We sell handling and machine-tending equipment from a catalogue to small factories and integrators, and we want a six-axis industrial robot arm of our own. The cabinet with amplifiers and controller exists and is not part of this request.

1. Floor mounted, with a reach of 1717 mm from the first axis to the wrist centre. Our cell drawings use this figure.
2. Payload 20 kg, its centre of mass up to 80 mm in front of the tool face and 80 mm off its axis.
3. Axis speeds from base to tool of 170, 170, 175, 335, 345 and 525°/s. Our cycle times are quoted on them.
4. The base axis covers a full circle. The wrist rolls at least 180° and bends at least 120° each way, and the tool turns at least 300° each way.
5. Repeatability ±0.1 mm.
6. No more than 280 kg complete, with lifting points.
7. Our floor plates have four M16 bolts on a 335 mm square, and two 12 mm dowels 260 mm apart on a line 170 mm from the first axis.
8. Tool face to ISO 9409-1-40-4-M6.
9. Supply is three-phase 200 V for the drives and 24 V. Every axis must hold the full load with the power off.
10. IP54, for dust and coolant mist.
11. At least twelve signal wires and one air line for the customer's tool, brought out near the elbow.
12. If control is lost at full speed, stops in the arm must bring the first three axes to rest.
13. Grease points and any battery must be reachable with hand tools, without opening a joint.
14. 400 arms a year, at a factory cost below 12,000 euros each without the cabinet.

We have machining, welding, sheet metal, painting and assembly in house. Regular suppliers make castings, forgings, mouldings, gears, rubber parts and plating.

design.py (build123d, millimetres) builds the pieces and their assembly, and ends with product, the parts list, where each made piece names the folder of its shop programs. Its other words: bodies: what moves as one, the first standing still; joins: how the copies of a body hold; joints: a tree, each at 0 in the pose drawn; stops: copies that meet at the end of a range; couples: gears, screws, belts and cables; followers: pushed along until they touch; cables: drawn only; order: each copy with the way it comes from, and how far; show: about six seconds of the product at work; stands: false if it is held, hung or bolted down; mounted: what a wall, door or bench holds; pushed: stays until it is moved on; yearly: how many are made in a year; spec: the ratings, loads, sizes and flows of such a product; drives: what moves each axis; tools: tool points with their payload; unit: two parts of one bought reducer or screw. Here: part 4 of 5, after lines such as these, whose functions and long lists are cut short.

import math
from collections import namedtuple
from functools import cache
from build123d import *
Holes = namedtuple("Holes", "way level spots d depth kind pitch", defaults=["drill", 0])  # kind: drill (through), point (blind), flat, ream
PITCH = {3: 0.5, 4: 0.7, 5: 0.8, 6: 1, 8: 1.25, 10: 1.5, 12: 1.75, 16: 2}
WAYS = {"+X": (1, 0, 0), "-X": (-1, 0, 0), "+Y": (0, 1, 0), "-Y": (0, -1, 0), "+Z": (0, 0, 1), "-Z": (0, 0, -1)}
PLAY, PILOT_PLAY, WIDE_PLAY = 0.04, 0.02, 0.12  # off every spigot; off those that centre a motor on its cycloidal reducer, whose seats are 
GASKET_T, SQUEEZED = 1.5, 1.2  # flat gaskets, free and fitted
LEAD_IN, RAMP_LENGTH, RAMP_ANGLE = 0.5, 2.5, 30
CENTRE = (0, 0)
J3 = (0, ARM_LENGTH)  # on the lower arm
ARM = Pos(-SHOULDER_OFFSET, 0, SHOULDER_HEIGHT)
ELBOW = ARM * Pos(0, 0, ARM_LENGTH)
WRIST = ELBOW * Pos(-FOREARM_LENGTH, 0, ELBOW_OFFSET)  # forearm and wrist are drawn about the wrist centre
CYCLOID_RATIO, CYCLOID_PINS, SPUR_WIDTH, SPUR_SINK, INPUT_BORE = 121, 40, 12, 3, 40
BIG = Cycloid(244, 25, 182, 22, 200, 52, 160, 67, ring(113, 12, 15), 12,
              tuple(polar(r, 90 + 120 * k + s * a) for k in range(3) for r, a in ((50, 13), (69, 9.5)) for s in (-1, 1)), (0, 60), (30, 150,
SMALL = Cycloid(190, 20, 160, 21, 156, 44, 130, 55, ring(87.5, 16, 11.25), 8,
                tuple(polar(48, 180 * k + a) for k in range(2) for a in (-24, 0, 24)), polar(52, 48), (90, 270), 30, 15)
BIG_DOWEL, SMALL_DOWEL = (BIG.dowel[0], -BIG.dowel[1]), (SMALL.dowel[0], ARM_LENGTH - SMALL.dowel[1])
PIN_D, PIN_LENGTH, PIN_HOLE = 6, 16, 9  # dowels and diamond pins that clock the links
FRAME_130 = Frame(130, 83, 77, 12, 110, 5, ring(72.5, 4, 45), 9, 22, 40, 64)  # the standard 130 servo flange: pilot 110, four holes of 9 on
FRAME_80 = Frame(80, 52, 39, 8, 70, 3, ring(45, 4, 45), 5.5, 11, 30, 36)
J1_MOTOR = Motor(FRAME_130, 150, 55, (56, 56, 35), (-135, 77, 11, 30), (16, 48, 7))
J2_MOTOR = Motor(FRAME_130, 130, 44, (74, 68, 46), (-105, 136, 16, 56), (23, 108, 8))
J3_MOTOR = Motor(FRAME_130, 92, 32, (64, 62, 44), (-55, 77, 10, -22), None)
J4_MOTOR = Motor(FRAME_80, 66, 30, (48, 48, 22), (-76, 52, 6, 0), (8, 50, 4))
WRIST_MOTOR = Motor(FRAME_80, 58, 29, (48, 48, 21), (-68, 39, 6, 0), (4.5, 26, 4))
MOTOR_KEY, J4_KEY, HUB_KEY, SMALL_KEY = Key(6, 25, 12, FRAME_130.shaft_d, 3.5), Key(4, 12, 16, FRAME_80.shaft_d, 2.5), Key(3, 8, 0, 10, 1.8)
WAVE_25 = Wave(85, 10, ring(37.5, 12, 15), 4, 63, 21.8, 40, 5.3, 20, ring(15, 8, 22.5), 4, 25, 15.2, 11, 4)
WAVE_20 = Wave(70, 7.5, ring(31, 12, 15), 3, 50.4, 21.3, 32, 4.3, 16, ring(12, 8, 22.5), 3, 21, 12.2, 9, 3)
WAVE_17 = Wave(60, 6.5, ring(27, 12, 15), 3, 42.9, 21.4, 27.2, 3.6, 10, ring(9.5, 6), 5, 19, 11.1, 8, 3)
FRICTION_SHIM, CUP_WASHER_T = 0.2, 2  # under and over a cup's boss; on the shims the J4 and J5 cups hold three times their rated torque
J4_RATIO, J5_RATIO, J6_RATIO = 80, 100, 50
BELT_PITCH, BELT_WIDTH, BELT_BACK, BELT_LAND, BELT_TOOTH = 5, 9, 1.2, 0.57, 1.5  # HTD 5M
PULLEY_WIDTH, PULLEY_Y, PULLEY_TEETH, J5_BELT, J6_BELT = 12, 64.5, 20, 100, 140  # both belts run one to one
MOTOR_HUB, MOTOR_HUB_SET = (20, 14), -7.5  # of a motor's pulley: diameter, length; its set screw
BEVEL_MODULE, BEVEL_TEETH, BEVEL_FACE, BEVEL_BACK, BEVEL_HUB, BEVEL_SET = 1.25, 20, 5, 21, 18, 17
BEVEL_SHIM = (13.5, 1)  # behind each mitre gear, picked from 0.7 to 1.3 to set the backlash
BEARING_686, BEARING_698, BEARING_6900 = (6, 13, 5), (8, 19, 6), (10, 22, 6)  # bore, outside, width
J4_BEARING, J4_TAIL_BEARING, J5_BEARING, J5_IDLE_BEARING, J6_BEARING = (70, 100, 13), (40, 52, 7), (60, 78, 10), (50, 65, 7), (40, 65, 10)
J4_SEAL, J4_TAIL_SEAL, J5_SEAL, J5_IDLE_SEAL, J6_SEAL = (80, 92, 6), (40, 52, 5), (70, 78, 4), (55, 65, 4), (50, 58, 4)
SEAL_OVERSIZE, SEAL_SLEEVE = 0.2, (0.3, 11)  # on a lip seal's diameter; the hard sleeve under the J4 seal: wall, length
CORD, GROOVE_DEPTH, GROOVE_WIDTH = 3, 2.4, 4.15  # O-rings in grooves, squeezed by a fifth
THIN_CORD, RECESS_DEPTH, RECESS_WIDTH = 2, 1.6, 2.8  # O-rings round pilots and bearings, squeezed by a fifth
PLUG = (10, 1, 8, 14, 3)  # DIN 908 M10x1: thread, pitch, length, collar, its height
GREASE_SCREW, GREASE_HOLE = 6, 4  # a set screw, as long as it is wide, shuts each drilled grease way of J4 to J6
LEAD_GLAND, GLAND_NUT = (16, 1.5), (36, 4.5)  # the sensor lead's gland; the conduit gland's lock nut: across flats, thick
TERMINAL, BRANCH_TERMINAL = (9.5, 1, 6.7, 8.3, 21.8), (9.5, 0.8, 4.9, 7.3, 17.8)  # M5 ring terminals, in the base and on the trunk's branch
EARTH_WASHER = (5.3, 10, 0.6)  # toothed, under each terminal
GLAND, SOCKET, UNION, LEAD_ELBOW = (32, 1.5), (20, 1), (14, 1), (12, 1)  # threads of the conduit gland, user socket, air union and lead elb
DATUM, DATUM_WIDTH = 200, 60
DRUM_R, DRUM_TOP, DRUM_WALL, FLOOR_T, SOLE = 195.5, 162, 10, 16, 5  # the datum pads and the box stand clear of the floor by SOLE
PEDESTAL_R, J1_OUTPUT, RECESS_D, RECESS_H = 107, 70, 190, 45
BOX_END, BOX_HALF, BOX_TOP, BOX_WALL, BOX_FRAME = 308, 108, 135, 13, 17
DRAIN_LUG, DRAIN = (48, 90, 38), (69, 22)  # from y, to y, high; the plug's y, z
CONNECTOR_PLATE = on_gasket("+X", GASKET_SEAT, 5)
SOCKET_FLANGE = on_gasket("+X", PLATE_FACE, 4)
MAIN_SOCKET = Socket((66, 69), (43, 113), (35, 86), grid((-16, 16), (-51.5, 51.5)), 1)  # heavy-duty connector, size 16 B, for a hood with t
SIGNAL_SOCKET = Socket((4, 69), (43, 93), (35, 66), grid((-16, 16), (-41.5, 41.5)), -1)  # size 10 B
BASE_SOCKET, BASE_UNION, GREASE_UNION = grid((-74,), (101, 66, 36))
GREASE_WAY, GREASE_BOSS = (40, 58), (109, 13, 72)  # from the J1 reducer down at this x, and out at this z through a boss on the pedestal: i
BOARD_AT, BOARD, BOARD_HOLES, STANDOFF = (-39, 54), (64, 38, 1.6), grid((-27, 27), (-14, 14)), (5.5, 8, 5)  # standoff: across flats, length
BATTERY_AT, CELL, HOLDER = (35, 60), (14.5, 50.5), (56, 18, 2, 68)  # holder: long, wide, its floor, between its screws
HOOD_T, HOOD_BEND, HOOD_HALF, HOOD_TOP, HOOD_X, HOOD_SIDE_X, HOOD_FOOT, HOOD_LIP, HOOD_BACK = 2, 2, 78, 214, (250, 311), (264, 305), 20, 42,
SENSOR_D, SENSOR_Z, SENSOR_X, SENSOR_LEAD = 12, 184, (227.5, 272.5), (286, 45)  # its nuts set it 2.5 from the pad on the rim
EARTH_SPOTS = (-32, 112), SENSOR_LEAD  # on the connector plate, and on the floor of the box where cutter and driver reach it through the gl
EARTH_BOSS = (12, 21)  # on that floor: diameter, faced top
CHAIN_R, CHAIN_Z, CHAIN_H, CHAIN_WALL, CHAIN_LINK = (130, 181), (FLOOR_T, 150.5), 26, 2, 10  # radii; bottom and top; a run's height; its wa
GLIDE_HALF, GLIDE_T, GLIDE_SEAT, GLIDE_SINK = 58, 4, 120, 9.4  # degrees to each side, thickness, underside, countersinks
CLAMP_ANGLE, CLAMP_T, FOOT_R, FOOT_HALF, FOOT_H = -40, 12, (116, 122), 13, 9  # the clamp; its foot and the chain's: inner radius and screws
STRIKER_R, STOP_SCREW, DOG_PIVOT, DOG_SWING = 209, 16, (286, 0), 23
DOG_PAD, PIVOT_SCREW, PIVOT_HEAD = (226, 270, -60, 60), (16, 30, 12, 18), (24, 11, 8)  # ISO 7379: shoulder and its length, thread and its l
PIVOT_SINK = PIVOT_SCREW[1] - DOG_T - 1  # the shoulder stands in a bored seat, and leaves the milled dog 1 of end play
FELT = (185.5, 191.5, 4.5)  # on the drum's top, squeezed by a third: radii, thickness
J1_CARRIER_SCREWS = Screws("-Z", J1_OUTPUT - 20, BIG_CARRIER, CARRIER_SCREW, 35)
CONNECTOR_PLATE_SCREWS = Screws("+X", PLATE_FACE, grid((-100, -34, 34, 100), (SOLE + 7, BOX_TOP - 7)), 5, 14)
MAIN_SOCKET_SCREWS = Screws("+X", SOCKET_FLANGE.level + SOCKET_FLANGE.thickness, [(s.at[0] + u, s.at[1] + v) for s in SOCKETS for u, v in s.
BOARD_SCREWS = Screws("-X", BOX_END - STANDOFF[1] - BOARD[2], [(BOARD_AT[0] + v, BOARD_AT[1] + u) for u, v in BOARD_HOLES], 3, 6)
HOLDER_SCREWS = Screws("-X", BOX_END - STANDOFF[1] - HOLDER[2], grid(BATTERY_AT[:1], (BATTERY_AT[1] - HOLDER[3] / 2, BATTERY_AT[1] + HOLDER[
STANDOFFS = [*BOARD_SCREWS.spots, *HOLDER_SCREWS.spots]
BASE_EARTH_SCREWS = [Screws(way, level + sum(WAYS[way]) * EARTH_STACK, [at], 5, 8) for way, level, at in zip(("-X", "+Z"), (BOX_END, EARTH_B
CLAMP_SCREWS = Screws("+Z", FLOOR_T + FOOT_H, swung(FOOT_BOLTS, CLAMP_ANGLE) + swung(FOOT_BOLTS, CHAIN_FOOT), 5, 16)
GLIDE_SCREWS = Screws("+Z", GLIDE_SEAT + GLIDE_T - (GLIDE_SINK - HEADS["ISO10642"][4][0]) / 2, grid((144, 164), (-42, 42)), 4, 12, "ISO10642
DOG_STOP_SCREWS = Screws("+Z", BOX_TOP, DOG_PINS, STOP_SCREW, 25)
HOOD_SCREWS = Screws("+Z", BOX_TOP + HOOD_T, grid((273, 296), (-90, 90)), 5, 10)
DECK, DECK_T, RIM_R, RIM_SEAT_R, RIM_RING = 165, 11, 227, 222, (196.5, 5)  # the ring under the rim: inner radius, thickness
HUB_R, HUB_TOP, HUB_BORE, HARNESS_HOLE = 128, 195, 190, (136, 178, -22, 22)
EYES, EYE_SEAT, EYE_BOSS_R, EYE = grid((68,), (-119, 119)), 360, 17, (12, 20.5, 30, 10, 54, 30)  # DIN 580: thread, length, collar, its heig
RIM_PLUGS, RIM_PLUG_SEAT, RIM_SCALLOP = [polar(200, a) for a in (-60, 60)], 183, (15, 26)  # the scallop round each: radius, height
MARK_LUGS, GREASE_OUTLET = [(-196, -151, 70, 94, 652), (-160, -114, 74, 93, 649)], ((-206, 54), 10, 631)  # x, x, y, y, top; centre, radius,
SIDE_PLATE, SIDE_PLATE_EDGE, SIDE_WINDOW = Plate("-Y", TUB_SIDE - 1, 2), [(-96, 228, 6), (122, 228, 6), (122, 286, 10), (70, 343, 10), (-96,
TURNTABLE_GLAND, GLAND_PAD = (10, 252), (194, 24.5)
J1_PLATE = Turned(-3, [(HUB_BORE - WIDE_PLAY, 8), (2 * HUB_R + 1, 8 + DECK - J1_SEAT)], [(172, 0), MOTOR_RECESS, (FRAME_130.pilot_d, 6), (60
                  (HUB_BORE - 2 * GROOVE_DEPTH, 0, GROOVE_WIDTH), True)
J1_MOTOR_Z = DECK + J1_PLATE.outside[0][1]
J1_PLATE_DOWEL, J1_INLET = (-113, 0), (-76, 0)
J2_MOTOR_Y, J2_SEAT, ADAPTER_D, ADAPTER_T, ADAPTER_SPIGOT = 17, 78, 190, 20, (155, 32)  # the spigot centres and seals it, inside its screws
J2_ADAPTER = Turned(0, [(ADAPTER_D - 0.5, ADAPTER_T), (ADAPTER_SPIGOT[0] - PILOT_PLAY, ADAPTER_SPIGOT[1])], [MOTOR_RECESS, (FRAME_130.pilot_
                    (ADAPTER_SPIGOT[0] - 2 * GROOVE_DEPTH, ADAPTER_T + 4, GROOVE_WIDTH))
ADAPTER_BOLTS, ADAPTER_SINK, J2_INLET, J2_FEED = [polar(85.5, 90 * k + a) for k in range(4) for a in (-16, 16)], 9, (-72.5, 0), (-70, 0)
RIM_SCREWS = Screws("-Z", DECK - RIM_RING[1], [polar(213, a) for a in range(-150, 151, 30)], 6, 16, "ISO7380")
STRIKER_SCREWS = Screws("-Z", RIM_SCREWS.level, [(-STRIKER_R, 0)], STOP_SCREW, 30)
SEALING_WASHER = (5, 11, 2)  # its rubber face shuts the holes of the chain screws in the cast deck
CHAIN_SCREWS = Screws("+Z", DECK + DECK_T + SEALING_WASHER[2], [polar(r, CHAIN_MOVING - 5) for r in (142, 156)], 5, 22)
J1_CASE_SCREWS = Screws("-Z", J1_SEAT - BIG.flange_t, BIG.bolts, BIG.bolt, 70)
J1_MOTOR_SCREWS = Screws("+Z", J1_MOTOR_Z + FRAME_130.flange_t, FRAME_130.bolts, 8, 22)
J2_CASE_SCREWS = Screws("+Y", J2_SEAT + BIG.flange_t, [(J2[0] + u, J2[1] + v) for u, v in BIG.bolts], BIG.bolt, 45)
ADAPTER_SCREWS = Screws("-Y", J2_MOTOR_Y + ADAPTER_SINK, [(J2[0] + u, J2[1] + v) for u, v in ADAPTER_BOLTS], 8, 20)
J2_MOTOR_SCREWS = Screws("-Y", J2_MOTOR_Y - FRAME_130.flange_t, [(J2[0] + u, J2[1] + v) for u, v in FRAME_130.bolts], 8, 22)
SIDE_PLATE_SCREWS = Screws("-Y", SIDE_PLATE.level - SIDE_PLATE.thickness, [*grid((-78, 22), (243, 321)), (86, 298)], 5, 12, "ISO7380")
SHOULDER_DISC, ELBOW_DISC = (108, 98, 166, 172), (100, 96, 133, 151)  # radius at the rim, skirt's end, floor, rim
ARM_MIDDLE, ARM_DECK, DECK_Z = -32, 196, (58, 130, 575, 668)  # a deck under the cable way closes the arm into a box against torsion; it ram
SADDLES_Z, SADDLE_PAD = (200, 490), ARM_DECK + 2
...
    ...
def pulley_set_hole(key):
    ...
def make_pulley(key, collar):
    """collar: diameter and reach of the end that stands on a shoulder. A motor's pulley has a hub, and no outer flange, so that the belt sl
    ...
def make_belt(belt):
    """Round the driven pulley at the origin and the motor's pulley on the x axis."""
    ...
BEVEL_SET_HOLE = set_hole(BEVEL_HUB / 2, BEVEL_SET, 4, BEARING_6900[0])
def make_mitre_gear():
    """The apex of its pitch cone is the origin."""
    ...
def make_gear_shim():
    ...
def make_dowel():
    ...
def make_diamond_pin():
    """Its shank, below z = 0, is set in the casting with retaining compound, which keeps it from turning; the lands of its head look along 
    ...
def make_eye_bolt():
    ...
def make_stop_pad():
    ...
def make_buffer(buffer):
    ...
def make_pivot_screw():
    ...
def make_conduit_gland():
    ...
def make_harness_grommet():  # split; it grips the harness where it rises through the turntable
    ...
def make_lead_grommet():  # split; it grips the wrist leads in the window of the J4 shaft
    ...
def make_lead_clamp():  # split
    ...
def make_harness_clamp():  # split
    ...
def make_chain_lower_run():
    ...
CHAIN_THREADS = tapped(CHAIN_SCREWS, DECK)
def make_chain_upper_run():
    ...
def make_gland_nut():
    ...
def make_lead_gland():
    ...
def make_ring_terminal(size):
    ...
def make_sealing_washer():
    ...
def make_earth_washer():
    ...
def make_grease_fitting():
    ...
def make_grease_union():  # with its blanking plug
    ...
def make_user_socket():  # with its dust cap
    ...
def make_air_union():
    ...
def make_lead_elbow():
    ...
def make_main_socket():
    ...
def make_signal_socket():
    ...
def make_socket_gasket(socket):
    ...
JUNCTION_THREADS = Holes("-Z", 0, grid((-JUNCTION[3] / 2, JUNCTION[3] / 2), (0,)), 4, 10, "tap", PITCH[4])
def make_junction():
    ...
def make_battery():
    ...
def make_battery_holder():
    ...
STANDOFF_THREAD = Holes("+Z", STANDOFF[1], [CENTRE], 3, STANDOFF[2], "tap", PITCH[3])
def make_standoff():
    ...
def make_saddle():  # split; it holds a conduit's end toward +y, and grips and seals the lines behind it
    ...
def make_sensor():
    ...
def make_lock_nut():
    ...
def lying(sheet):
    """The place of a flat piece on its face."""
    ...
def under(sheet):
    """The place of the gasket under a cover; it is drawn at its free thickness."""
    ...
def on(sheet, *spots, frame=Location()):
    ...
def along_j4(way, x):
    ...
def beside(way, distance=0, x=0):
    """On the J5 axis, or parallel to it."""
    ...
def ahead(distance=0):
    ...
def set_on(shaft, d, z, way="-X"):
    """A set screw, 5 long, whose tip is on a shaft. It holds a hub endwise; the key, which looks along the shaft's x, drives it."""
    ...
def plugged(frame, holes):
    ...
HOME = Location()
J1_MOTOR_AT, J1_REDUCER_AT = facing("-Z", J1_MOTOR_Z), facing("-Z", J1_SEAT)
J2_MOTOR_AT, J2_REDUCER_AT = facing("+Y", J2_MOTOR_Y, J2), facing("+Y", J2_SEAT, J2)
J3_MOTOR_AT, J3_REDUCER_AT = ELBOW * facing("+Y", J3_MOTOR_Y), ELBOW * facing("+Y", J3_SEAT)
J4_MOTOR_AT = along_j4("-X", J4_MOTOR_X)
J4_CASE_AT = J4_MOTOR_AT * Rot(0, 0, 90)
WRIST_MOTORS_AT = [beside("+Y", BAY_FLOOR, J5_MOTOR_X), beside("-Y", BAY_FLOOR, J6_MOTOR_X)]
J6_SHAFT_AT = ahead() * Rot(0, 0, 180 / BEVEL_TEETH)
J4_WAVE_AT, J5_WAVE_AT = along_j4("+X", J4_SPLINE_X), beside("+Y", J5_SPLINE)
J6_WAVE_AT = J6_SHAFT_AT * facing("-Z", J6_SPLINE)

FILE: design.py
SHAFT_BEARINGS_AT = [beside("-Y", INPUT_HOUSING.start), beside("-Y", INPUT_HOUSING.inside[1][1]), ahead(CARTRIDGE.start), ahead(CARTRIDGE.inside[1][1])]
GLANDS_AT = [facing("+Y", GLAND_PAD[0], TURNTABLE_GLAND) * Rot(0, 0, -150), on(BOX_COVER, ELBOW_GLAND, frame=ELBOW)[0] * Rot(0, 0, 15)]
JUNCTIONS_AT = [*[ELBOW * facing("-Y", BOX_COVER.level, at) for at in ELBOW_JUNCTIONS], WRIST * facing("-Y", BAY_WALL, FOREARM_JUNCTION)]
# the drum's drain; the inlets of J1 and J2; the rim's labyrinth; the outlets of J2 and J3; the J4 bearing; a vent over the J4 motor; the inlet of J3; the labyrinth's other side
PLUGS_AT = [facing("-X", -DATUM, DRAIN), J1_MOTOR_AT * facing("-Z", 0, J1_INLET), J2_MOTOR_AT * facing("-Z", 0, J2_INLET), facing("+Z", RIM_PLUG_SEAT, RIM_PLUGS[0]),
            facing("+Z", GREASE_OUTLET[2], GREASE_OUTLET[0]),
            ARM * facing("+Y", SHOULDER_DISC[2] - 2), ARM * facing("+Y", ELBOW_DISC[2] - 2, J3), *[ELBOW * facing("+Z", z, (x, 0)) for x, z in (NOSE_PLUG, REAR_PLUG)], ELBOW * facing("-Y", J3_MOTOR_Y, J3_INLET),
            facing("+Z", RIM_PLUG_SEAT, RIM_PLUGS[1])]
J4_SETS_AT, J5_SETS_AT, J6_SETS_AT = ([set_on(at, wave.shaft_d, h.spots[0][1], h.way) for h in wave_set_holes(wave)] for at, wave in ((J4_WAVE_AT, WAVE_25), (J5_WAVE_AT, WAVE_20), (J6_WAVE_AT, WAVE_17)))
WAVE_SETS_AT = J5_SETS_AT + J6_SETS_AT
TERMINALS_AT = [facing("-X", BOX_END, EARTH_SPOTS[0]), facing("+Z", EARTH_BOSS[1], EARTH_SPOTS[1]) * Rot(0, 0, 180), ARM * facing("+Y", ARM_EARTH[2], ARM_EARTH[0]) * Rot(0, 0, -90),
                ELBOW * facing("-Y", BOX_COVER.level, COVER_EARTH[0]) * Rot(0, 0, COVER_EARTH[1])]
SADDLES_AT = [ARM * facing("+Y", SADDLE_PAD, (ARM_MIDDLE, z)) * Rot(0, 0, 180 * k) for k, z in enumerate(SADDLES_Z)]
BEVELS_AT = [beside("-Y"), J6_SHAFT_AT]
HUB_KEYS = [(beside("+Y"), J5_PULLEY_KEY), (beside("-Y"), J6_PULLEY_KEY), *[(at, BEVEL_KEY) for at in BEVELS_AT], (J6_SHAFT_AT, J6_KEY)]
KEYS_AT = {name: [at * Pos(0, 0, key.start) for at, key in HUB_KEYS if key.width == size.width] for name, size in (("Hub key", HUB_KEY), ("Small key", SMALL_KEY))}
DOWELS_AT = [facing("+Z", DECK, J1_PLATE_DOWEL), WRIST * facing("+X", HUB_X + HUB_SPIGOT + 0.1, SHAFT_DOWEL)]
DIAMOND_PINS_AT = [link * facing(way, level, at) * Rot(0, 0, math.degrees(math.atan2(at[1] - axis[1], at[0] - axis[0])))
                   for link, way, level, at, axis in ((Location(), "+Z", J1_OUTPUT, BIG_DOWEL, CENTRE), (ARM, "-Y", J2_OUTPUT, BIG_DOWEL, CENTRE), (ARM, "-Y", J3_OUTPUT, SMALL_DOWEL, J3))]

GREASE_SCREWS_AT = [*plugged(along_j4("-X", RETAINER_X), RETAINER_JIG_HOLES), *plugged(J4_MOTOR_AT, J4_PLATE_JIG_HOLES), *plugged(WRIST, WRIST_BODY_JIG_HOLES),
                    *plugged(ahead() * Rot(0, 0, HEAD_PORT[0]), HEAD_JIG_HOLES)]
LOCK_NUTS_AT = [*[facing(way, x, (0, SENSOR_Z)) for way, x in (("-X", HOOD_X[0]), ("+X", HOOD_X[0] + HOOD_T))], ELBOW * facing("+Y", DRUM_COVER.level, LEAD_AT)]
BATTERY_PLACE = facing("-X", BOX_END - STANDOFF[1], BATTERY_AT) * Rot(0, 0, -90)
HUB_SETS_AT = [*[set_on(at, FRAME_80.shaft_d, PULLEY_Y + MOTOR_HUB_SET - BAY_FLOOR) for at in WRIST_MOTORS_AT], set_on(beside("+Y"), BEARING_698[0], PULLEY_SET), set_on(beside("-Y"), BEARING_6900[0], PULLEY_SET),
               *[set_on(at, BEARING_6900[0], BEVEL_SET) for at in BEVELS_AT], *J4_SETS_AT]

SCREWS = {  # name: body, frame, patterns
    "Connector plate screw": ("base", HOME, CONNECTOR_PLATE_SCREWS),
    "Main socket screw": ("base", HOME, MAIN_SOCKET_SCREWS),
    "Board screw": ("base", HOME, BOARD_SCREWS),
    "Holder screw": ("base", HOME, HOLDER_SCREWS),
    "Base earth screw": ("base", HOME, *BASE_EARTH_SCREWS),
    "Harness clamp screw": ("base", HOME, CLAMP_SCREWS),
    "Chain shelf screw": ("base", HOME, GLIDE_SCREWS),
    "Hood screw": ("base", HOME, HOOD_SCREWS),
    "Dog stop screw": ("base", HOME, DOG_STOP_SCREWS),
    "J1 carrier screw": ("base", HOME, J1_CARRIER_SCREWS),
    "Rim screw": ("turntable", HOME, RIM_SCREWS),
    "Striker screw": ("turntable", HOME, STRIKER_SCREWS),
    "Chain screw": ("turntable", HOME, CHAIN_SCREWS),
    "J1 case screw": ("turntable", HOME, J1_CASE_SCREWS),
    "J1 motor screw": ("turntable", HOME, J1_MOTOR_SCREWS),
    "J2 case screw": ("turntable", HOME, J2_CASE_SCREWS),
    "Adapter screw": ("turntable", HOME, ADAPTER_SCREWS),
    "J2 motor screw": ("turntable", HOME, J2_MOTOR_SCREWS),
    "Side plate screw": ("turntable", HOME, SIDE_PLATE_SCREWS),
    "J1 gear screw": ("J1 rotor", J1_MOTOR_AT, GEAR_SCREWS),
    "J2 gear screw": ("J2 rotor", J2_MOTOR_AT, GEAR_SCREWS),
    "J3 gear screw": ("J3 rotor", J3_MOTOR_AT, GEAR_SCREWS),
    "J2 carrier screw": ("lower arm", ARM, J2_CARRIER_SCREWS),
    "J3 carrier screw": ("lower arm", ARM, J3_CARRIER_SCREWS),
    "Arm cover screw": ("lower arm", ARM, ARM_COVER_SCREWS),
    "Saddle screw": ("lower arm", ARM, SADDLE_SCREWS),
    "Stop pad screw": ("lower arm", ARM, *PAD_SCREWS),
    "Arm earth screw": ("lower arm", ARM, ARM_EARTH_SCREWS),
    "J3 case screw": ("elbow", ELBOW, J3_CASE_SCREWS),
    "J3 motor screw": ("elbow", ELBOW, J3_MOTOR_SCREWS),
    "Drum cover screw": ("elbow", ELBOW, DRUM_COVER_SCREWS),
    "Rear cover screw": ("elbow", ELBOW, REAR_COVER_SCREWS),
    "Elbow side screw": ("elbow", ELBOW, CHEEK_COVER_SCREWS),
    "Cable box screw": ("elbow", ELBOW, BOX_COVER_SCREWS),
    "Cover earth screw": ("elbow", ELBOW, COVER_EARTH_SCREWS),
    "Lead clamp screw": ("elbow", ELBOW, LEAD_CLAMP_SCREWS),
    "Elbow plug screw": ("elbow", ELBOW, ELBOW_JUNCTION_SCREWS),
    "Retainer screw": ("elbow", ELBOW, RETAINER_SCREWS),
    "Gear case screw": ("elbow", ELBOW, GEAR_CASE_SCREWS),
    "J4 spline screw": ("elbow", ELBOW, J4_SPLINE_SCREWS),
    "J4 motor screw": ("elbow", ELBOW, J4_MOTOR_SCREWS),
    "J4 cup screw": ("forearm", ELBOW, J4_CUP_SCREWS),
    "J4 shaft screw": ("forearm", WRIST, SHAFT_SCREWS),
    "Side cover screw": ("forearm", WRIST, *COVER_SCREWS),
    "Pivot screw": ("forearm", WRIST, *CARRIER_SCREWS),
    "Motor plate screw": ("forearm", WRIST, *MOTOR_PLATE_SCREWS),
    "Wrist motor screw": ("forearm", WRIST, *WRIST_MOTOR_SCREWS),
    "Forearm plug screw": ("forearm", WRIST, FOREARM_JUNCTION_SCREWS),
    "J5 spline screw": ("forearm", WRIST, J5_SPLINE_SCREWS),
    "J5 grease screw": ("forearm", WRIST, J5_GREASE_SCREWS),
    "J5 cup screw": ("wrist", WRIST, J5_CUP_SCREWS),
    "J6 spline screw": ("wrist", WRIST, J6_SPLINE_SCREWS),
    "Cartridge screw": ("wrist", WRIST, CARTRIDGE_SCREWS),
    "Head screw": ("wrist", WRIST, HEAD_SCREWS),
    "J6 cup screw": ("flange", WRIST, J6_CUP_SCREWS),
}


def screwed(name):
    _, frame, *patterns = SCREWS[name]
    return [frame * facing(s.way, s.level, at) * make_screw(s.size, s.length, s.head) for s in patterns for at in s.spots]


if __name__ == "__main__":
    assembly = Compound(children=[
        make_base(),  # Base-1
        under(CONNECTOR_PLATE) * make_connector_gasket(),  # Connector gasket-1
        lying(CONNECTOR_PLATE) * make_connector_plate(),  # Connector plate-1
        facing("+X", SOCKET_FLANGE.level, MAIN_SOCKET.at) * make_main_socket(),  # Main socket-1
        facing("+X", SOCKET_FLANGE.level, SIGNAL_SOCKET.at) * make_signal_socket(),  # Signal socket-1
        facing("+X", SOCKET_FLANGE.level - GASKET_T, MAIN_SOCKET.at) * make_socket_gasket(MAIN_SOCKET),  # Main socket gasket-1
        facing("+X", SOCKET_FLANGE.level - GASKET_T, SIGNAL_SOCKET.at) * make_socket_gasket(SIGNAL_SOCKET),  # Signal socket gasket-1
        *[at * make_user_socket() for at in on(CONNECTOR_PLATE, BASE_SOCKET) + on(BOX_COVER, ELBOW_SOCKET, frame=ELBOW)],  # User socket
        *[at * make_air_union() for at in on(CONNECTOR_PLATE, BASE_UNION) + on(BOX_COVER, ELBOW_UNION, frame=ELBOW)],  # Air union
        on(CONNECTOR_PLATE, GREASE_UNION)[0] * make_grease_union(),  # J1 grease outlet-1
        facing("+X", GREASE_BOSS[0] + 1, (0, GREASE_WAY[1])) * make_grease_fitting(),  # J1 grease fitting-1
        *[at * make_earth_washer() for at in TERMINALS_AT],  # Earth washer
        *[at * Pos(0, 0, EARTH_WASHER[2]) * make_ring_terminal(TERMINAL) for at in TERMINALS_AT[:2]],  # Earth terminal
        *[at * Pos(0, 0, EARTH_WASHER[2]) * make_ring_terminal(BRANCH_TERMINAL) for at in TERMINALS_AT[2:]],  # Branch earth terminal
        *[facing("-X", BOX_END, at) * make_standoff() for at in STANDOFFS],  # Standoff
        facing("-X", BOARD_SCREWS.level + BOARD[2], BOARD_AT) * Rot(0, 0, -90) * make_battery_board(),  # Battery board-1
        BATTERY_PLACE * make_battery_holder(),  # Battery holder-1
        BATTERY_PLACE * make_battery(),  # Encoder battery-1
        Rot(0, 0, CLAMP_ANGLE) * make_harness_clamp(),  # Harness clamp-1
        make_chain_lower_run(),  # Chain lower run-1
        make_chain_upper_run(),  # Chain upper run-1
        Pos(0, 0, GLIDE_SEAT) * make_chain_shelf(),  # Chain shelf-1
        facing("+Z", BOX_TOP, DOG_PIVOT) * make_j1_stop_dog(),  # J1 stop dog-1
        facing("+Z", BOX_TOP - PIVOT_SINK, DOG_PIVOT) * make_pivot_screw(),  # Dog pivot-1
        Pos(0, 0, DRUM_TOP) * make_felt_ring(),  # Rim seal-1
        facing("+Z", BOX_TOP, SENSOR_LEAD) * make_lead_gland(),  # Sensor lead gland-1
        make_sensor_hood(),  # Sensor hood-1
        facing("+X", SENSOR_X[0], (0, SENSOR_Z)) * make_sensor(),  # End zone sensor-1
        *[at * make_lock_nut() for at in LOCK_NUTS_AT],  # Lock nut
        make_turntable(),  # Turntable-1
        Pos(0, 0, DECK - RIM_RING[1]) * make_rim_ring(),  # Rim ring-1
        lying(SIDE_PLATE) * make_turntable_side_plate(),  # Turntable side plate-1
        make_harness_grommet(),  # Harness grommet-1
        *[facing("+Z", DECK + DECK_T, at) * make_sealing_washer() for at in CHAIN_SCREWS.spots],  # Sealing washer
        *[facing("+Z", EYE_SEAT, at) * make_eye_bolt() for at in EYES],  # Lifting eye
        J1_MOTOR_AT * make_j1_motor_plate(),  # J1 motor plate-1
        J1_MOTOR_AT * Pos(0, 0, J1_PLATE.groove[1] + GROOVE_WIDTH / 2) * make_o_ring(HUB_BORE - 5),  # J1 plate O-ring-1
        J1_MOTOR_AT * make_motor_stator(J1_MOTOR),  # J1 stator-1
        J1_MOTOR_AT * make_motor_rotor(J1_MOTOR),  # J1 rotor-1
        J1_MOTOR_AT * make_motor_brake(J1_MOTOR),  # J1 brake-1
        J1_MOTOR_AT * make_motor_encoder(J1_MOTOR),  # J1 encoder-1
        J1_REDUCER_AT * make_cycloid_case(BIG),  # J1 reducer case-1
        J1_REDUCER_AT * make_cycloid_carrier(BIG),  # J1 reducer carrier-1
        J1_MOTOR_AT * make_input_gear(BIG, J1_MOTOR_Z - J1_OUTPUT),  # J1 input gear-1
        J1_REDUCER_AT * Pos(0, 0, -4 - GROOVE_WIDTH / 2) * make_o_ring(BIG.pilot_d - 5),  # J1 case O-ring-1
        J1_REDUCER_AT * Pos(0, 0, BIG.out_h - GROOVE_DEPTH / 2) * make_o_ring(BIG.out_d - 7),  # J1 carrier O-ring-1
        J2_MOTOR_AT * make_j2_motor_adapter(),  # J2 motor adapter-1
        J2_MOTOR_AT * Pos(0, 0, J2_ADAPTER.groove[1] + GROOVE_WIDTH / 2) * make_o_ring(ADAPTER_SPIGOT[0] - 5),  # Adapter O-ring-1
        J2_MOTOR_AT * make_motor_stator(J2_MOTOR),  # J2 stator-1
        J2_MOTOR_AT * make_motor_rotor(J2_MOTOR),  # J2 rotor-1
        J2_MOTOR_AT * make_motor_brake(J2_MOTOR),  # J2 brake-1
        J2_MOTOR_AT * make_motor_encoder(J2_MOTOR),  # J2 encoder-1
        J2_REDUCER_AT * make_cycloid_case(BIG),  # J2 reducer case-1
        J2_REDUCER_AT * make_cycloid_carrier(BIG),  # J2 reducer carrier-1
        J2_MOTOR_AT * make_input_gear(BIG, J2_OUTPUT - J2_MOTOR_Y),  # J2 input gear-1
        J2_REDUCER_AT * Pos(0, 0, -4 - GROOVE_WIDTH / 2) * make_o_ring(BIG.pilot_d - 5),  # J2 case O-ring-1
        J2_REDUCER_AT * Pos(0, 0, BIG.out_h - GROOVE_DEPTH / 2) * make_o_ring(BIG.out_d - 7),  # J2 carrier O-ring-1
        ARM * make_lower_arm(),  # Lower arm-1
        ARM * lying(ARM_COVER) * make_arm_cable_cover(),  # Arm cable cover-1
        *[at * make_saddle() for at in SADDLES_AT],  # Conduit saddle
        *[ARM * facing(way, x, STOP_PAD_AT) * make_stop_pad() for way, x in zip(("-X", "+X"), SHOULDER_LUG)],  # Stop pad
        ARM * facing("+X", ELBOW_LUG[1], REAR_BUFFER_AT) * make_buffer(REAR_BUFFER),  # J3 rear buffer-1
        ELBOW * facing("-Z", SIDE_BOX[-1][1], FRONT_BUFFER_AT) * make_buffer(FRONT_BUFFER),  # J3 front buffer-1
        ELBOW * make_elbow_housing(),  # Elbow housing-1
        ELBOW * lying(DRUM_COVER) * make_elbow_drum_cover(),  # Elbow drum cover-1
        ELBOW * lying(REAR_COVER) * make_elbow_rear_cover(),  # Elbow rear cover-1
        ELBOW * lying(CHEEK_COVER) * make_elbow_side_cover(),  # Elbow side cover-1
        ELBOW * lying(BOX_COVER) * make_cable_box_cover(),  # Cable box cover-1
        ELBOW * under(DRUM_COVER) * make_elbow_drum_gasket(),  # Elbow drum gasket-1
        ELBOW * under(REAR_COVER) * make_elbow_rear_gasket(),  # Elbow rear gasket-1
        ELBOW * under(CHEEK_COVER) * make_elbow_side_gasket(),  # Elbow side gasket-1
        ELBOW * under(BOX_COVER) * make_cable_box_gasket(),  # Cable box gasket-1
        ELBOW * facing("-Y", BOX_COVER.level, ELBOW_GLAND) * make_gland_nut(),  # Gland nut-1
        on(DRUM_COVER, LEAD_AT, frame=ELBOW)[0] * make_lead_elbow(),  # Lead elbow-1
        *[at * make_conduit_gland() for at in GLANDS_AT],  # Conduit gland
        *[at * make_junction() for at in JUNCTIONS_AT],  # Harness plug pair
        J3_MOTOR_AT * make_motor_stator(J3_MOTOR),  # J3 stator-1
        J3_MOTOR_AT * make_motor_rotor(J3_MOTOR),  # J3 rotor-1
        J3_MOTOR_AT * make_motor_brake(J3_MOTOR),  # J3 brake-1
        J3_MOTOR_AT * make_motor_encoder(J3_MOTOR),  # J3 encoder-1
        J3_REDUCER_AT * make_cycloid_case(SMALL),  # J3 reducer case-1
        J3_REDUCER_AT * make_cycloid_carrier(SMALL),  # J3 reducer carrier-1
        J3_MOTOR_AT * make_input_gear(SMALL, J3_OUTPUT - J3_MOTOR_Y),  # J3 input gear-1
        J3_REDUCER_AT * Pos(0, 0, -4 - GROOVE_WIDTH / 2) * make_o_ring(SMALL.pilot_d - 5),  # J3 case O-ring-1
        J3_REDUCER_AT * Pos(0, 0, SMALL.out_h - GROOVE_DEPTH / 2) * make_o_ring(SMALL.out_d - 7),  # J3 carrier O-ring-1
        *[at * make_key(MOTOR_KEY) for at in (J1_MOTOR_AT, J2_MOTOR_AT, J3_MOTOR_AT)],  # Motor key
        *[at * Pos(0, 0, RECESS_DEPTH / 2) * make_o_ring(FRAME_130.pilot_d, THIN_CORD) for at in (J1_MOTOR_AT, J2_MOTOR_AT, J3_MOTOR_AT)],  # Motor O-ring
        J4_MOTOR_AT * make_key(J4_KEY),  # J4 key-1
        J4_CASE_AT * make_motor_stator(J4_MOTOR),  # J4 stator-1
        J4_MOTOR_AT * make_motor_rotor(J4_MOTOR),  # J4 rotor-1
        J4_CASE_AT * make_motor_brake(J4_MOTOR),  # J4 brake-1
        J4_CASE_AT * make_motor_encoder(J4_MOTOR),  # J4 encoder-1
        J4_MOTOR_AT * make_j4_motor_plate(),  # J4 motor plate-1
        along_j4("+X", BULKHEAD_X[1]) * make_j4_gear_case(),  # J4 gear case-1
        along_j4("+X", J4_SPLINE_X) * make_circular_spline(WAVE_25),  # J4 circular spline-1
        along_j4("+X", J4_SPLINE_X) * make_flexspline(WAVE_25),  # J4 flexspline-1
        J4_WAVE_AT * make_wave_generator(WAVE_25, J4_KEY),  # J4 wave generator-1
        along_j4("+X", J4_BOSS_X - FRICTION_SHIM) * make_friction_shim(WAVE_25),  # J4 friction shim-1
        along_j4("+X", J4_BOSS_X + WAVE_25.boss_t) * make_j4_cup_washer(),  # J4 cup washer-1
        along_j4("+X", J4_BEARING_X) * make_j4_shaft(),  # J4 shaft-1
        along_j4("+X", J4_BEARING_X) * make_lead_grommet(),  # Lead grommet-1
        along_j4("+X", J4_BEARING_X) * make_lead_spool(),  # Lead spool-1
        ELBOW * make_lead_clamp(),  # Lead clamp-1
        along_j4("-X", J4_BEARING_X) * make_inner_ring(J4_BEARING, "roller"),  # J4 bearing inner ring-1
        along_j4("-X", J4_BEARING_X) * make_outer_ring(J4_BEARING, "roller"),  # J4 bearing outer ring-1
        along_j4("-X", BULKHEAD_X[1] + GEAR_CASE.inside[0][1]) * make_inner_ring(J4_TAIL_BEARING, "ball"),  # J4 tail bearing inner ring-1
        along_j4("-X", BULKHEAD_X[1] + GEAR_CASE.inside[0][1]) * make_outer_ring(J4_TAIL_BEARING, "ball"),  # J4 tail bearing outer ring-1
        along_j4("-X", BULKHEAD_X[1] + GEAR_CASE.start + J4_TAIL_SEAL[2] + 1) * make_lip_seal(J4_TAIL_SEAL),  # J4 tail seal-1
        along_j4("-X", RETAINER_X) * make_j4_bearing_retainer(),  # J4 bearing retainer-1
        along_j4("+X", RETAINER_X + RECESS_DEPTH / 2) * make_o_ring(J4_BEARING[1], THIN_CORD),  # Retainer O-ring-1
        along_j4("-X", RETAINER_X - RETAINER.inside[1][1]) * make_lip_seal(J4_SEAL),  # J4 seal-1
        along_j4("-X", J4_REAR_SEAL_X) * Pos(0, 0, J4_SEAL[2]) * Rot(180, 0, 0) * make_lip_seal(J4_SEAL),  # J4 seal-2
        WRIST * make_forearm(),  # Forearm-1
        WRIST * facing("-X", HUB_X - LEAD_IN) * make_seal_sleeve(),  # J4 seal sleeve-1
        *[beside(way, FOREARM_HALF + SQUEEZED) * make_side_cover() for way in ("+Y", "-Y")],  # Side cover
        *[beside(way, FOREARM_HALF + SQUEEZED - GASKET_T) * make_side_cover_gasket() for way in ("+Y", "-Y")],  # Side cover gasket
        *[at * make_motor_stator(WRIST_MOTOR) for at in WRIST_MOTORS_AT],  # Wrist motor stator
        *[at * make_motor_rotor(WRIST_MOTOR) for at in WRIST_MOTORS_AT],  # Wrist motor rotor
        *[at * make_motor_brake(WRIST_MOTOR) for at in WRIST_MOTORS_AT],  # Wrist motor brake
        *[at * make_motor_encoder(WRIST_MOTOR) for at in WRIST_MOTORS_AT],  # Wrist motor encoder
        *[at * make_wrist_motor_plate() for at in WRIST_MOTORS_AT],  # Wrist motor plate
        *[at * make_key(J4_KEY) for at in WRIST_MOTORS_AT],  # Wrist motor key
        *[at * Pos(0, 0, PULLEY_Y - BAY_FLOOR) * make_pulley(J4_KEY, (13.5, PULLEY_Y - BAY_FLOOR - FRAME_80.pilot_h)) for at in WRIST_MOTORS_AT],  # Motor pulley
        beside("+Y", PULLEY_SET - BELT_WIDTH / 2) * make_belt(J5_BELT),  # J5 belt-1

        beside("-Y", PULLEY_SET - BELT_WIDTH / 2) * make_belt(J6_BELT),  # J6 belt-1
        beside("+Y", PULLEY_Y) * make_pulley(J5_PULLEY_KEY, (11, PULLEY_Y - J5_CAP.inside[2][1])),  # J5 pulley-1
        beside("-Y", PULLEY_Y) * make_pulley(J6_PULLEY_KEY, (13.5, PULLEY_Y - INPUT_HOUSING.inside[2][1])),  # J6 pulley-1
        *[at * make_key(HUB_KEY) for at in KEYS_AT["Hub key"]],  # Hub key
        *[at * make_key(SMALL_KEY) for at in KEYS_AT["Small key"]],  # Small key
        beside("+Y") * make_j5_gear_carrier(),  # J5 gear carrier-1
        beside("+Y") * make_j5_bearing_cap(),  # J5 bearing cap-1
        beside("+Y") * make_j5_cup_clamp(),  # J5 cup clamp-1
        beside("+Y") * make_j5_input_shaft(),  # J5 input shaft-1
        beside("+Y", J5_SPLINE) * make_circular_spline(WAVE_20),  # J5 circular spline-1
        beside("+Y", J5_SPLINE) * make_flexspline(WAVE_20),  # J5 flexspline-1
        J5_WAVE_AT * make_wave_generator(WAVE_20, J5_KEY, 11),  # J5 wave generator-1
        beside("+Y") * make_key(J5_KEY),  # J5 key-1
        beside("+Y", J5_SEAT) * make_friction_shim(WAVE_20),  # J5 friction shim-1
        beside("+Y", J5_CAP.inside[1][1]) * make_inner_ring(BEARING_698),  # J5 cap bearing inner ring-1
        beside("+Y", J5_CAP.inside[1][1]) * make_outer_ring(BEARING_698),  # J5 cap bearing outer ring-1
        beside("+Y", J5_SHAFT.start) * make_inner_ring(BEARING_686),  # J5 pilot bearing inner ring-1
        beside("+Y", J5_SHAFT.start) * make_outer_ring(BEARING_686),  # J5 pilot bearing outer ring-1
        beside("+Y", J5_CLAMP.inside[0][1]) * make_wave_washer(),  # J5 wave washer-1
        beside("+Y", J5_BEARING_Y) * make_inner_ring(J5_BEARING, "ball"),  # J5 bearing inner ring-1
        beside("+Y", J5_BEARING_Y) * make_outer_ring(J5_BEARING, "ball"),  # J5 bearing outer ring-1
        beside("-Y", J5_IDLE_Y) * make_inner_ring(J5_IDLE_BEARING, "ball"),  # J5 idle bearing inner ring-1
        beside("-Y", J5_IDLE_Y) * make_outer_ring(J5_IDLE_BEARING, "ball"),  # J5 idle bearing outer ring-1
        beside("+Y", SEAL_Y) * make_lip_seal(J5_SEAL),  # J5 seal-1
        beside("-Y", SEAL_Y) * make_lip_seal(J5_IDLE_SEAL),  # J5 idle seal-1
        WRIST * make_wrist_body(),  # Wrist body-1
        beside("-Y") * make_j6_input_housing(),  # J6 input housing-1
        beside("-Y", FORK_SEAT) * make_pivot_shim(),  # Pivot shim-1
        beside("-Y") * make_j6_cross_shaft(),  # J6 cross shaft-1
        *[at * make_mitre_gear() for at in BEVELS_AT],  # Mitre gear
        *[at * Pos(0, 0, BEVEL_BACK - BEVEL_SHIM[1]) * make_gear_shim() for at in BEVELS_AT],  # Gear shim
        *[at * make_inner_ring(BEARING_6900) for at in SHAFT_BEARINGS_AT],  # J6 shaft bearing inner ring
        *[at * make_outer_ring(BEARING_6900) for at in SHAFT_BEARINGS_AT],  # J6 shaft bearing outer ring
        J6_SHAFT_AT * make_j6_input_shaft(),  # J6 input shaft-1
        ahead() * make_j6_bearing_cartridge(),  # J6 bearing cartridge-1
        ahead() * make_j6_bearing_sleeve(),  # J6 bearing sleeve-1
        ahead() * make_wrist_head(),  # Wrist head-1
        ahead(WRIST_FRONT + RECESS_DEPTH / 2) * make_o_ring(J6_BEARING[1], THIN_CORD),  # Head O-ring-1
        ahead() * make_tool_flange(),  # Tool flange-1
        WRIST * facing("+X", -J6_SPLINE) * make_circular_spline(WAVE_17),  # J6 circular spline-1
        WRIST * facing("+X", -J6_SPLINE) * make_flexspline(WAVE_17),  # J6 flexspline-1
        J6_WAVE_AT * make_wave_generator(WAVE_17, J6_KEY, 13),  # J6 wave generator-1
        WRIST * facing("+X", WAVE_17.boss_t - J6_BOSS) * make_j6_cup_washer(),  # J6 cup washer-1
        ahead() * make_j6_clamp_disc(),  # J6 clamp disc-1
        ahead(FLANGE_SHIM_AT) * make_flange_shim(),  # Flange shim-1
        ahead(J6_BEARING_AT) * make_inner_ring(J6_BEARING, "roller"),  # J6 bearing inner ring-1
        ahead(J6_BEARING_AT) * make_outer_ring(J6_BEARING, "roller"),  # J6 bearing outer ring-1
        ahead(HEAD_RING[1] - J6_SEAL[2]) * make_lip_seal(J6_SEAL),  # J6 seal-1
        *[at * make_screw_plug() for at in PLUGS_AT],  # Grease plug
        *[at * make_set_screw(GREASE_SCREW, GREASE_SCREW) for at in GREASE_SCREWS_AT],  # Grease screw
        *[at * Pos(0, 0, -PIN_LENGTH / 2) * make_dowel() for at in DOWELS_AT],  # Dowel
        *[at * make_diamond_pin() for at in DIAMOND_PINS_AT],  # Diamond pin
        *[at * make_set_screw(3, 5) for at in WAVE_SETS_AT],  # Wave generator set screw
        *[at * make_set_screw(4, 5) for at in HUB_SETS_AT],  # Hub set screw
        *screwed("Connector plate screw"),  # Connector plate screw
        *screwed("Main socket screw"),  # Main socket screw
        *screwed("Board screw"),  # Board screw
        *screwed("Holder screw"),  # Holder screw
        *screwed("Base earth screw"),  # Base earth screw
        *screwed("Harness clamp screw"),  # Harness clamp screw
        *screwed("Chain shelf screw"),  # Chain shelf screw
        *screwed("Hood screw"),  # Hood screw
        *screwed("Dog stop screw"),  # Dog stop screw
        *screwed("J1 carrier screw"),  # J1 carrier screw
        *screwed("Rim screw"),  # Rim screw
        *screwed("Striker screw"),  # Striker screw
        *screwed("Chain screw"),  # Chain screw
        *screwed("J1 case screw"),  # J1 case screw
        *screwed("J1 motor screw"),  # J1 motor screw
        *screwed("J2 case screw"),  # J2 case screw
        *screwed("Adapter screw"),  # Adapter screw
        *screwed("J2 motor screw"),  # J2 motor screw
        *screwed("Side plate screw"),  # Side plate screw
        *screwed("J1 gear screw"),  # J1 gear screw
        *screwed("J2 gear screw"),  # J2 gear screw
        *screwed("J3 gear screw"),  # J3 gear screw
        *screwed("J2 carrier screw"),  # J2 carrier screw
        *screwed("J3 carrier screw"),  # J3 carrier screw
        *screwed("Arm cover screw"),  # Arm cover screw
        *screwed("Saddle screw"),  # Saddle screw
        *screwed("Stop pad screw"),  # Stop pad screw
        *screwed("Arm earth screw"),  # Arm earth screw
        *screwed("J3 case screw"),  # J3 case screw
        *screwed("J3 motor screw"),  # J3 motor screw
        *screwed("Drum cover screw"),  # Drum cover screw
        *screwed("Rear cover screw"),  # Rear cover screw
        *screwed("Elbow side screw"),  # Elbow side screw
        *screwed("Cable box screw"),  # Cable box screw
        *screwed("Cover earth screw"),  # Cover earth screw
        *screwed("Lead clamp screw"),  # Lead clamp screw
        *screwed("Elbow plug screw"),  # Elbow plug screw
        *screwed("Retainer screw"),  # Retainer screw
        *screwed("Gear case screw"),  # Gear case screw
        *screwed("J4 spline screw"),  # J4 spline screw
        *screwed("J4 motor screw"),  # J4 motor screw
        *screwed("J4 cup screw"),  # J4 cup screw
        *screwed("J4 shaft screw"),  # J4 shaft screw
        *screwed("Side cover screw"),  # Side cover screw
        *screwed("Pivot screw"),  # Pivot screw
        *screwed("Motor plate screw"),  # Motor plate screw
        *screwed("Wrist motor screw"),  # Wrist motor screw
        *screwed("Forearm plug screw"),  # Forearm plug screw
        *screwed("J5 spline screw"),  # J5 spline screw
        *screwed("J5 grease screw"),  # J5 grease screw
        *screwed("J5 cup screw"),  # J5 cup screw
        *screwed("J6 spline screw"),  # J6 spline screw
        *screwed("Cartridge screw"),  # Cartridge screw
        *screwed("Head screw"),  # Head screw
        *screwed("J6 cup screw"),  # J6 cup screw
    ])


# ================================================================ product
WHITE, STEEL = "#d6d5f2 paint", "blackened steel"
MADE = {
    "Base": ("cast iron", WHITE), "Turntable": ("ductile iron", WHITE), "Lower arm": ("ductile iron", WHITE),
    "Elbow housing": ("aluminium A356", WHITE), "Forearm": ("aluminium A356", WHITE), "Side cover": ("aluminium A356", WHITE),
    "Wrist body": ("aluminium 6061-T6", WHITE), "Wrist head": ("aluminium 6061-T6", WHITE),
    "J1 motor plate": ("steel C45", STEEL), "J2 motor adapter": ("steel C45", WHITE), "J4 bearing retainer": ("steel C45", WHITE), "J4 shaft": ("steel C45", STEEL),
    "J4 gear case": ("aluminium 6061-T6", "aluminium"), "J4 motor plate": ("aluminium 6061-T6", "aluminium"),
    "J5 gear carrier": ("steel C45", STEEL), "J5 bearing cap": ("aluminium 6061-T6", "aluminium"), "J5 cup clamp": ("steel C45", STEEL), "J5 input shaft": ("alloy steel 42CrMo4", "steel"),
    "J6 input housing": ("steel C45", STEEL), "J6 cross shaft": ("alloy steel 42CrMo4", "steel"), "J6 bearing cartridge": ("steel C45", STEEL), "J6 input shaft": ("alloy steel 42CrMo4", "steel"),
    "J6 bearing sleeve": ("steel C45", STEEL), "Tool flange": ("alloy steel 42CrMo4", "nickel"),
    "Rim ring": ("mild steel S235", WHITE), "Connector plate": ("steel DC01", WHITE), "Sensor hood": ("steel DC01", WHITE), "Turntable side plate": ("steel DC01", WHITE),
    "Arm cable cover": ("steel DC01", WHITE), "Elbow drum cover": ("aluminium 5052-H32", WHITE), "Elbow rear cover": ("aluminium 5052-H32", WHITE),
    "Elbow side cover": ("aluminium 5052-H32", WHITE), "Cable box cover": ("aluminium 5052-H32", WHITE), "Wrist motor plate": ("mild steel S235", "zinc steel"),
    "J6 clamp disc": ("alloy steel 42CrMo4", STEEL), "Battery board": ("FR4", "green plastic"), "J4 cup washer": ("steel C45", STEEL), "J6 cup washer": ("steel C45", STEEL), "Pivot shim": ("stainless steel 304", "steel"),
    **{f"{name} gasket": ("rubber NBR", "black rubber") for name in ("Connector", "Elbow drum", "Elbow rear", "Elbow side", "Cable box", "Side cover")},
    "J1 stop dog": ("mild steel S235", WHITE), "Chain shelf": ("mild steel S235", "zinc steel"), "Lead spool": ("acetal (POM)", "white plastic"), "Flange shim": ("stainless steel 304", "steel")}
GRADE, PATCH = {"ISO4762": "12.9 zinc flake", "ISO7380": "10.9", "ISO10642": "10.9"}, "with locking and sealing patch"  # the patch also closes the tapped holes that run into a sealed room
EARTH_GRADE = "8.8"  # the earth screws are electroplated, to conduct; those of class 12.9 are coated to ISO 10683, without pickling or plating
MAIN_CONNECTOR = "heavy-duty connector, bulkhead housing size 16 with one side lever and flange gasket; three modules of 4 contacts, 40 A, one of 17 contacts, 10 A; earth contact"
SIGNAL_CONNECTOR = "heavy-duty connector, bulkhead housing size 10 with one side lever and flange gasket; insert of 42 contacts, 10 A"
CHAIN = f"rotary cable chain, self-supporting, radii {CHAIN_R[0]} to {CHAIN_R[1]}, {CHAIN_H} high, with opening cross bars and end brackets"


def bought(name, material, finish, grams, *threads):
    return {"bought": name, "material": material, "finish": finish, "grams": grams, **({"threads": [t for some in threads for t in some]} if threads else {})}


def female(h):
    return [{"male": False, "d": h.d, "pitch": h.pitch, "from": list(point(h.way, h.level, at)), "to": list(point(h.way, h.level, at) - Vector(WAYS[h.way]) * h.depth)} for at in h.spots]


def male(thread, length):
    return [{"male": True, "d": thread[0], "pitch": thread[1], "from": [0, 0, 0], "to": [0, 0, -length]}]


def servo(prefix, motor, rating, brake, kg):
    name, keyed = f"AC servo motor {rating}, 200 V, IP65, with shaft seal, 24 V holding brake of {brake} N m and 17-bit absolute encoder", motor.frame is FRAME_130
    return {f"{prefix} stator": bought(name, "steel", WHITE, round(560 * kg)), f"{prefix} brake": bought(name, "steel", WHITE, round(190 * kg)), f"{prefix} encoder": bought(name, "aluminium", WHITE, round(30 * kg)),
            f"{prefix} rotor": bought(name, "steel", "steel", round(220 * kg), *[female(tapped(GEAR_SCREWS, FRAME_130.shaft_l))] * keyed)}


def cycloid(joint, unit, rating, kg):
    name = f"two-stage cycloidal reducer {rating}, {CYCLOID_RATIO} to 1, with main bearings, lip seal and input gear"
    return {f"{joint} reducer case": bought(name, "alloy steel", "grey steel", round(380 * kg)), f"{joint} input gear": bought(name, "alloy steel", "steel", 330),
            f"{joint} reducer carrier": bought(name, "alloy steel", "steel", round(620 * kg), female(carrier_threads(unit))),
            f"{joint} case O-ring": {"bought": f"ORING {unit.pilot_d - 5}x{CORD}"}, f"{joint} carrier O-ring": {"bought": f"ORING {unit.out_d - 7}x{CORD}"}}


def strain_wave(joint, wave, rating, grams):
    name = f"strain wave reducer, cup set size {rating}"
    return {f"{joint} circular spline": bought(name, "cast iron", "grey steel", grams // 2), f"{joint} flexspline": bought(name, "alloy steel", "steel", grams // 5),
            f"{joint} wave generator": bought(name, "bearing steel", "steel", 3 * grams // 10, *map(female, wave_set_holes(wave)))}


def rings(prefix, size, kind, grams=0):
    entry = bought(f"{kind} {' x '.join(map(str, size))}", "bearing steel", "steel", grams // 2) if grams else {"bought": kind}
    return {f"{prefix} inner ring": entry, f"{prefix} outer ring": entry}


def pulley(key, grams):
    return bought(f"flanged toothed pulley HTD 5M, {PULLEY_TEETH} teeth, {BELT_WIDTH} mm belt, bore {key.shaft_d} with keyway", "aluminium 6061", "aluminium", grams, female(pulley_set_hole(key)))


def buffer(b, grams):
    return bought(f"polyurethane buffer {b.d} x {b.high}, 90 Shore A, with M{b.stud} stud", "rubber", WHITE, grams, male((b.stud, PITCH[b.stud]), b.length))


PIECES = {
    **{name: {"folder": name.lower().replace(" ", "_"), "material": material, "finish": finish} for name, (material, finish) in MADE.items()},
    **{name: {"bought": f"{s.head} M{s.size}x{s.length} " + (EARTH_GRADE if "earth" in name else f"{GRADE[s.head]} {PATCH}"), "finish": "zinc steel"} for name, (_, _, s, *_) in SCREWS.items()},
    **servo("J1", J1_MOTOR, "1.5 kW, 7.2 N m, to 4000 rpm", 9, 12), **servo("J2", J2_MOTOR, "2.5 kW, 12 N m, to 4000 rpm", 20, 14), **servo("J3", J3_MOTOR, "1 kW, 4.8 N m, to 4000 rpm", 9, 9),
    **servo("J4", J4_MOTOR, "400 W, 1.27 N m, to 5000 rpm", 1.3, 2.6), **servo("Wrist motor", WRIST_MOTOR, "400 W, 1.27 N m, to 6000 rpm, with flying leads and plugs", 1.3, 2.3),
    **cycloid("J1", BIG, "size 110, 1078 N m", 17.4), **cycloid("J2", BIG, "size 110, 1078 N m", 17.4), **cycloid("J3", SMALL, "size 40, 412 N m", 9.3),
    **strain_wave("J4", WAVE_25, f"25, {J4_RATIO} to 1, 63 N m", 420), **strain_wave("J5", WAVE_20, f"20, high-torque type, {J5_RATIO} to 1, 52 N m", 280), **strain_wave("J6", WAVE_17, f"17, high-torque type, {J6_RATIO} to 1, 21 N m", 150),
    **rings("J4 bearing", J4_BEARING, "crossed roller bearing", 350), **rings("J6 bearing", J6_BEARING, "crossed roller bearing", 160),
    **rings("J4 tail bearing", J4_TAIL_BEARING, "thin section ball bearing", 34), **rings("J5 bearing", J5_BEARING, "thin section ball bearing", 104), **rings("J5 idle bearing", J5_IDLE_BEARING, "thin section ball bearing", 52),
    # These three have rubber seals on both sides, which keep the grease off the belts
    **rings("J5 cap bearing", BEARING_698, "BEARING 698"), **rings("J5 pilot bearing", BEARING_686, "BEARING 686"), **rings("J6 shaft bearing", BEARING_6900, "BEARING 6900"),
    **{name: bought(f"rotary lip seal {' x '.join(map(str, size))}, NBR", "rubber NBR", "black rubber", size[1] // 6)
       for name, size in (("J4 seal", J4_SEAL), ("J4 tail seal", J4_TAIL_SEAL), ("J5 seal", J5_SEAL), ("J5 idle seal", J5_IDLE_SEAL), ("J6 seal", J6_SEAL))},
    **{name: bought(f"toothed belt HTD 5M, {BELT_WIDTH} wide, endless, {teeth * BELT_PITCH} long", "rubber", "black rubber", teeth // 6) for name, teeth in (("J5 belt", J5_BELT), ("J6 belt", J6_BELT))},
    "Motor pulley": pulley(J4_KEY, 28), "J5 pulley": pulley(J5_PULLEY_KEY, 23), "J6 pulley": pulley(J6_PULLEY_KEY, 22),
    "Mitre gear": bought(f"hardened and ground mitre gear, module {BEVEL_MODULE}, {BEVEL_TEETH} teeth, bore 10 with keyway", "case-hardening steel 16MnCr5", "steel", 22, female(BEVEL_SET_HOLE)),
    "Wave generator set screw": {"bought": f"ISO4026 M3x5 {PATCH}"}, "Hub set screw": {"bought": f"ISO4026 M4x5 {PATCH}"},
    "Grease screw": {"bought": f"ISO4026 M{GREASE_SCREW}x{GREASE_SCREW} {PATCH}", "finish": "zinc steel"}, "Dowel": {"bought": f"ISO2338 {PIN_D}x{PIN_LENGTH}"},
    "Diamond pin": bought(f"hardened diamond locating pin, shank {PIN_D} e7, head {PIN_D - PLAY:g}, {PIN_LENGTH} long", "bearing steel", "steel", 2.7),
    "Gear shim": bought(f"ground shim ring {BEARING_6900[0]} x {BEVEL_SHIM[0]} x {BEVEL_SHIM[1]}", "spring steel", "steel", 0.5),
    "Standoff": bought(f"hexagon spacer M3 x {STANDOFF[1]}, male-female, {PATCH}", "steel", "zinc steel", 1.6, male((3, PITCH[3]), CONNECTOR_PLATE.thickness), female(STANDOFF_THREAD)),
    "Adapter O-ring": {"bought": f"ORING {ADAPTER_SPIGOT[0] - 5}x{CORD}"}, "J1 plate O-ring": {"bought": f"ORING {HUB_BORE - 5}x{CORD}"},
    **{f"{name} O-ring": {"bought": f"ORING {bore}x{THIN_CORD}"} for name, bore in (("Motor", FRAME_130.pilot_d), ("Retainer", J4_BEARING[1]), ("Head", J6_BEARING[1]))},
    **{f"{name} key": bought(f"parallel key DIN 6885 A {k.width} x {k.width} x {k.length}", "steel C45", "steel", grams) for name, k, grams in (("Motor", MOTOR_KEY, 7), ("J4", J4_KEY, 1.4), ("Wrist motor", J4_KEY, 1.4), ("J5", J5_KEY, 0.7), ("Hub", HUB_KEY, 0.5), ("Small", SMALL_KEY, 0.3))},
    **{f"{joint} friction shim": bought(f"diamond-coated friction shim {wave.boss_d} x {wave.boss_bore} x {FRICTION_SHIM}, friction 0.5", "spring steel", "grey steel", 1) for joint, wave in (("J4", WAVE_25), ("J5", WAVE_20))},
    "J4 seal sleeve": bought(f"hard shaft wear sleeve {J4_SEAL[0]} x {SEAL_SLEEVE[1]}", "stainless steel 420", "steel", 7),
    "Rim seal": bought(f"oiled felt sealing strip {FELT[1] - FELT[0]} x {FELT[2]}, self-adhesive", "felt", "grey felt", 12),
    "Grease plug": bought("screw plug DIN 908 M10x1 with captive NBR seal, hexagon socket 5", "steel", "zinc steel", 7, male(PLUG, PLUG[2])),
    "Lifting eye": bought("eye bolt DIN 580 M12, 340 kg", "steel", WHITE, 170, male((EYE[0], PITCH[EYE[0]]), EYE[1])),
    "Stop pad": bought(f"polyurethane block buffer {STOP_PAD[1]} x {STOP_PAD[0]} x {STOP_PAD[2]}, 90 Shore A, on a steel plate", "rubber", WHITE, 40),
    "J3 front buffer": buffer(FRONT_BUFFER, 24), "J3 rear buffer": buffer(REAR_BUFFER, 9),
    "Dog pivot": bought(f"shoulder screw ISO 7379, {PIVOT_SCREW[0]} x {PIVOT_SCREW[1]}, M{PIVOT_SCREW[2]}, 12.9, {PATCH}", "alloy steel", STEEL, 98, male((PIVOT_SCREW[2], PITCH[PIVOT_SCREW[2]]), PIVOT_SCREW[3])),
    "Chain lower run": bought(CHAIN, "PA6-GF30", "black plastic", 190), "Chain upper run": bought(CHAIN, "PA6-GF30", "black plastic", 140, female(CHAIN_THREADS)),
    "Lead grommet": bought("split oval cable grommet for two leads", "rubber NBR", "black rubber", 3),
    "Lead clamp": bought("split strain relief clamp block for two leads, with rubber inserts", "PA6", "black plastic", 7),
    "J5 wave washer": {**bought("wave spring washer for bearing 624, 12.6 x 10 x 0.2, 15 N", "spring steel", "steel", 0.072), "flexible": True},
    "Earth washer": bought("serrated lock washer DIN 6798 A, M5", "spring steel", "zinc steel", 0.2),
    "Sealing washer": bought(f"sealing washer M5, {SEALING_WASHER[1]} x {SEALING_WASHER[2]}, NBR bonded to a steel cup", "rubber NBR", "black rubber", 0.6),
    "Conduit gland": bought("swivel elbow conduit gland M32 x 1.5 for 40 mm corrugated conduit, divisible, with O-ring and slit sealing insert for 10, 8, 8 and 6.5 mm, IP65", "PA6", "black plastic", 35, male(GLAND, 10)),
    "Gland nut": bought("gland lock nut M32 x 1.5", "brass", "nickel", 13, female(Holes("+Z", GLAND_NUT[1], [CENTRE], GLAND[0], GLAND_NUT[1], "thru", GLAND[1]))),
    "Sensor lead gland": bought("cable gland M16 x 1.5 for 3 to 7 mm, with O-ring, IP68", "PA6", "black plastic", 7, male(LEAD_GLAND, 8)),
    "Harness clamp": bought("split strain relief clamp block for eight lines, with rubber inserts", "PA6", "black plastic", 22),
    "Earth terminal": bought("insulated cable lug, M5 ring, for 4 to 6 mm2, as crimped", "copper", "yellow plastic", 2),
    "Branch earth terminal": bought("insulated cable lug, M5 ring, for 1.5 to 2.5 mm2, as crimped", "copper", "blue plastic", 1),
    "J1 grease fitting": bought("push-in fitting for 6 mm tube, M10x1 taper thread with sealant", "brass", "nickel", 12, male(PLUG, 13)),
    "J1 grease outlet": bought("push-in bulkhead union for 6 mm tube, with O-ring and blanking plug", "brass", "nickel", 27, male(UNION, 16)),
    "Harness grommet": bought("split multi-cable grommet 42 x 44 for eight lines, IP54", "rubber NBR", "black rubber", 20),
    "Conduit saddle": bought("split end clamp for 40 mm corrugated conduit, with locking rib and slit rubber grommet for 10, 8, 8 and 6.5 mm, IP54", "PA6", "black plastic", 70),
    "User socket": bought("circular panel connector M20, 16 contacts, 5 A, with O-ring and dust cap", "brass", WHITE, 70, male(SOCKET, 10)),
    "Air union": bought("push-in bulkhead union for 6.5 mm air tube, 10 bar, with O-ring", "brass", "nickel", 25, male(UNION, 16)),
    "Lead elbow": bought("elbow connector M12, 6 contacts, with O-ring", "brass", WHITE, 25, male(LEAD_ELBOW, 8)),
    "Main socket": bought(MAIN_CONNECTOR, "aluminium", "black paint", 260), "Main socket gasket": bought(MAIN_CONNECTOR, "rubber NBR", "black rubber", 4),
    "Signal socket": bought(SIGNAL_CONNECTOR, "aluminium", "black paint", 190), "Signal socket gasket": bought(SIGNAL_CONNECTOR, "rubber NBR", "black rubber", 3),
    "Harness plug pair": bought("keyed multi-pole harness connector, plug and panel socket with strain relief, 30 A", "PBT-GF30", "black plastic", 30, female(JUNCTION_THREADS)),
    "Encoder battery": bought("lithium battery size AA, 3.6 V, 2.6 Ah, not rechargeable, with PTC protection, lead and plug", "steel", "purple plastic", 19),
    "Battery holder": bought("screw-on retaining clip for one AA size battery with leads; it has no contacts", "PA6", "black plastic", 6),
    "End zone sensor": bought("inductive proximity switch M12, flush, 24 V, range 4 mm", "brass", "nickel", 25, male((SENSOR_D, 1), SENSOR_X[0] - SENSOR_X[1])),
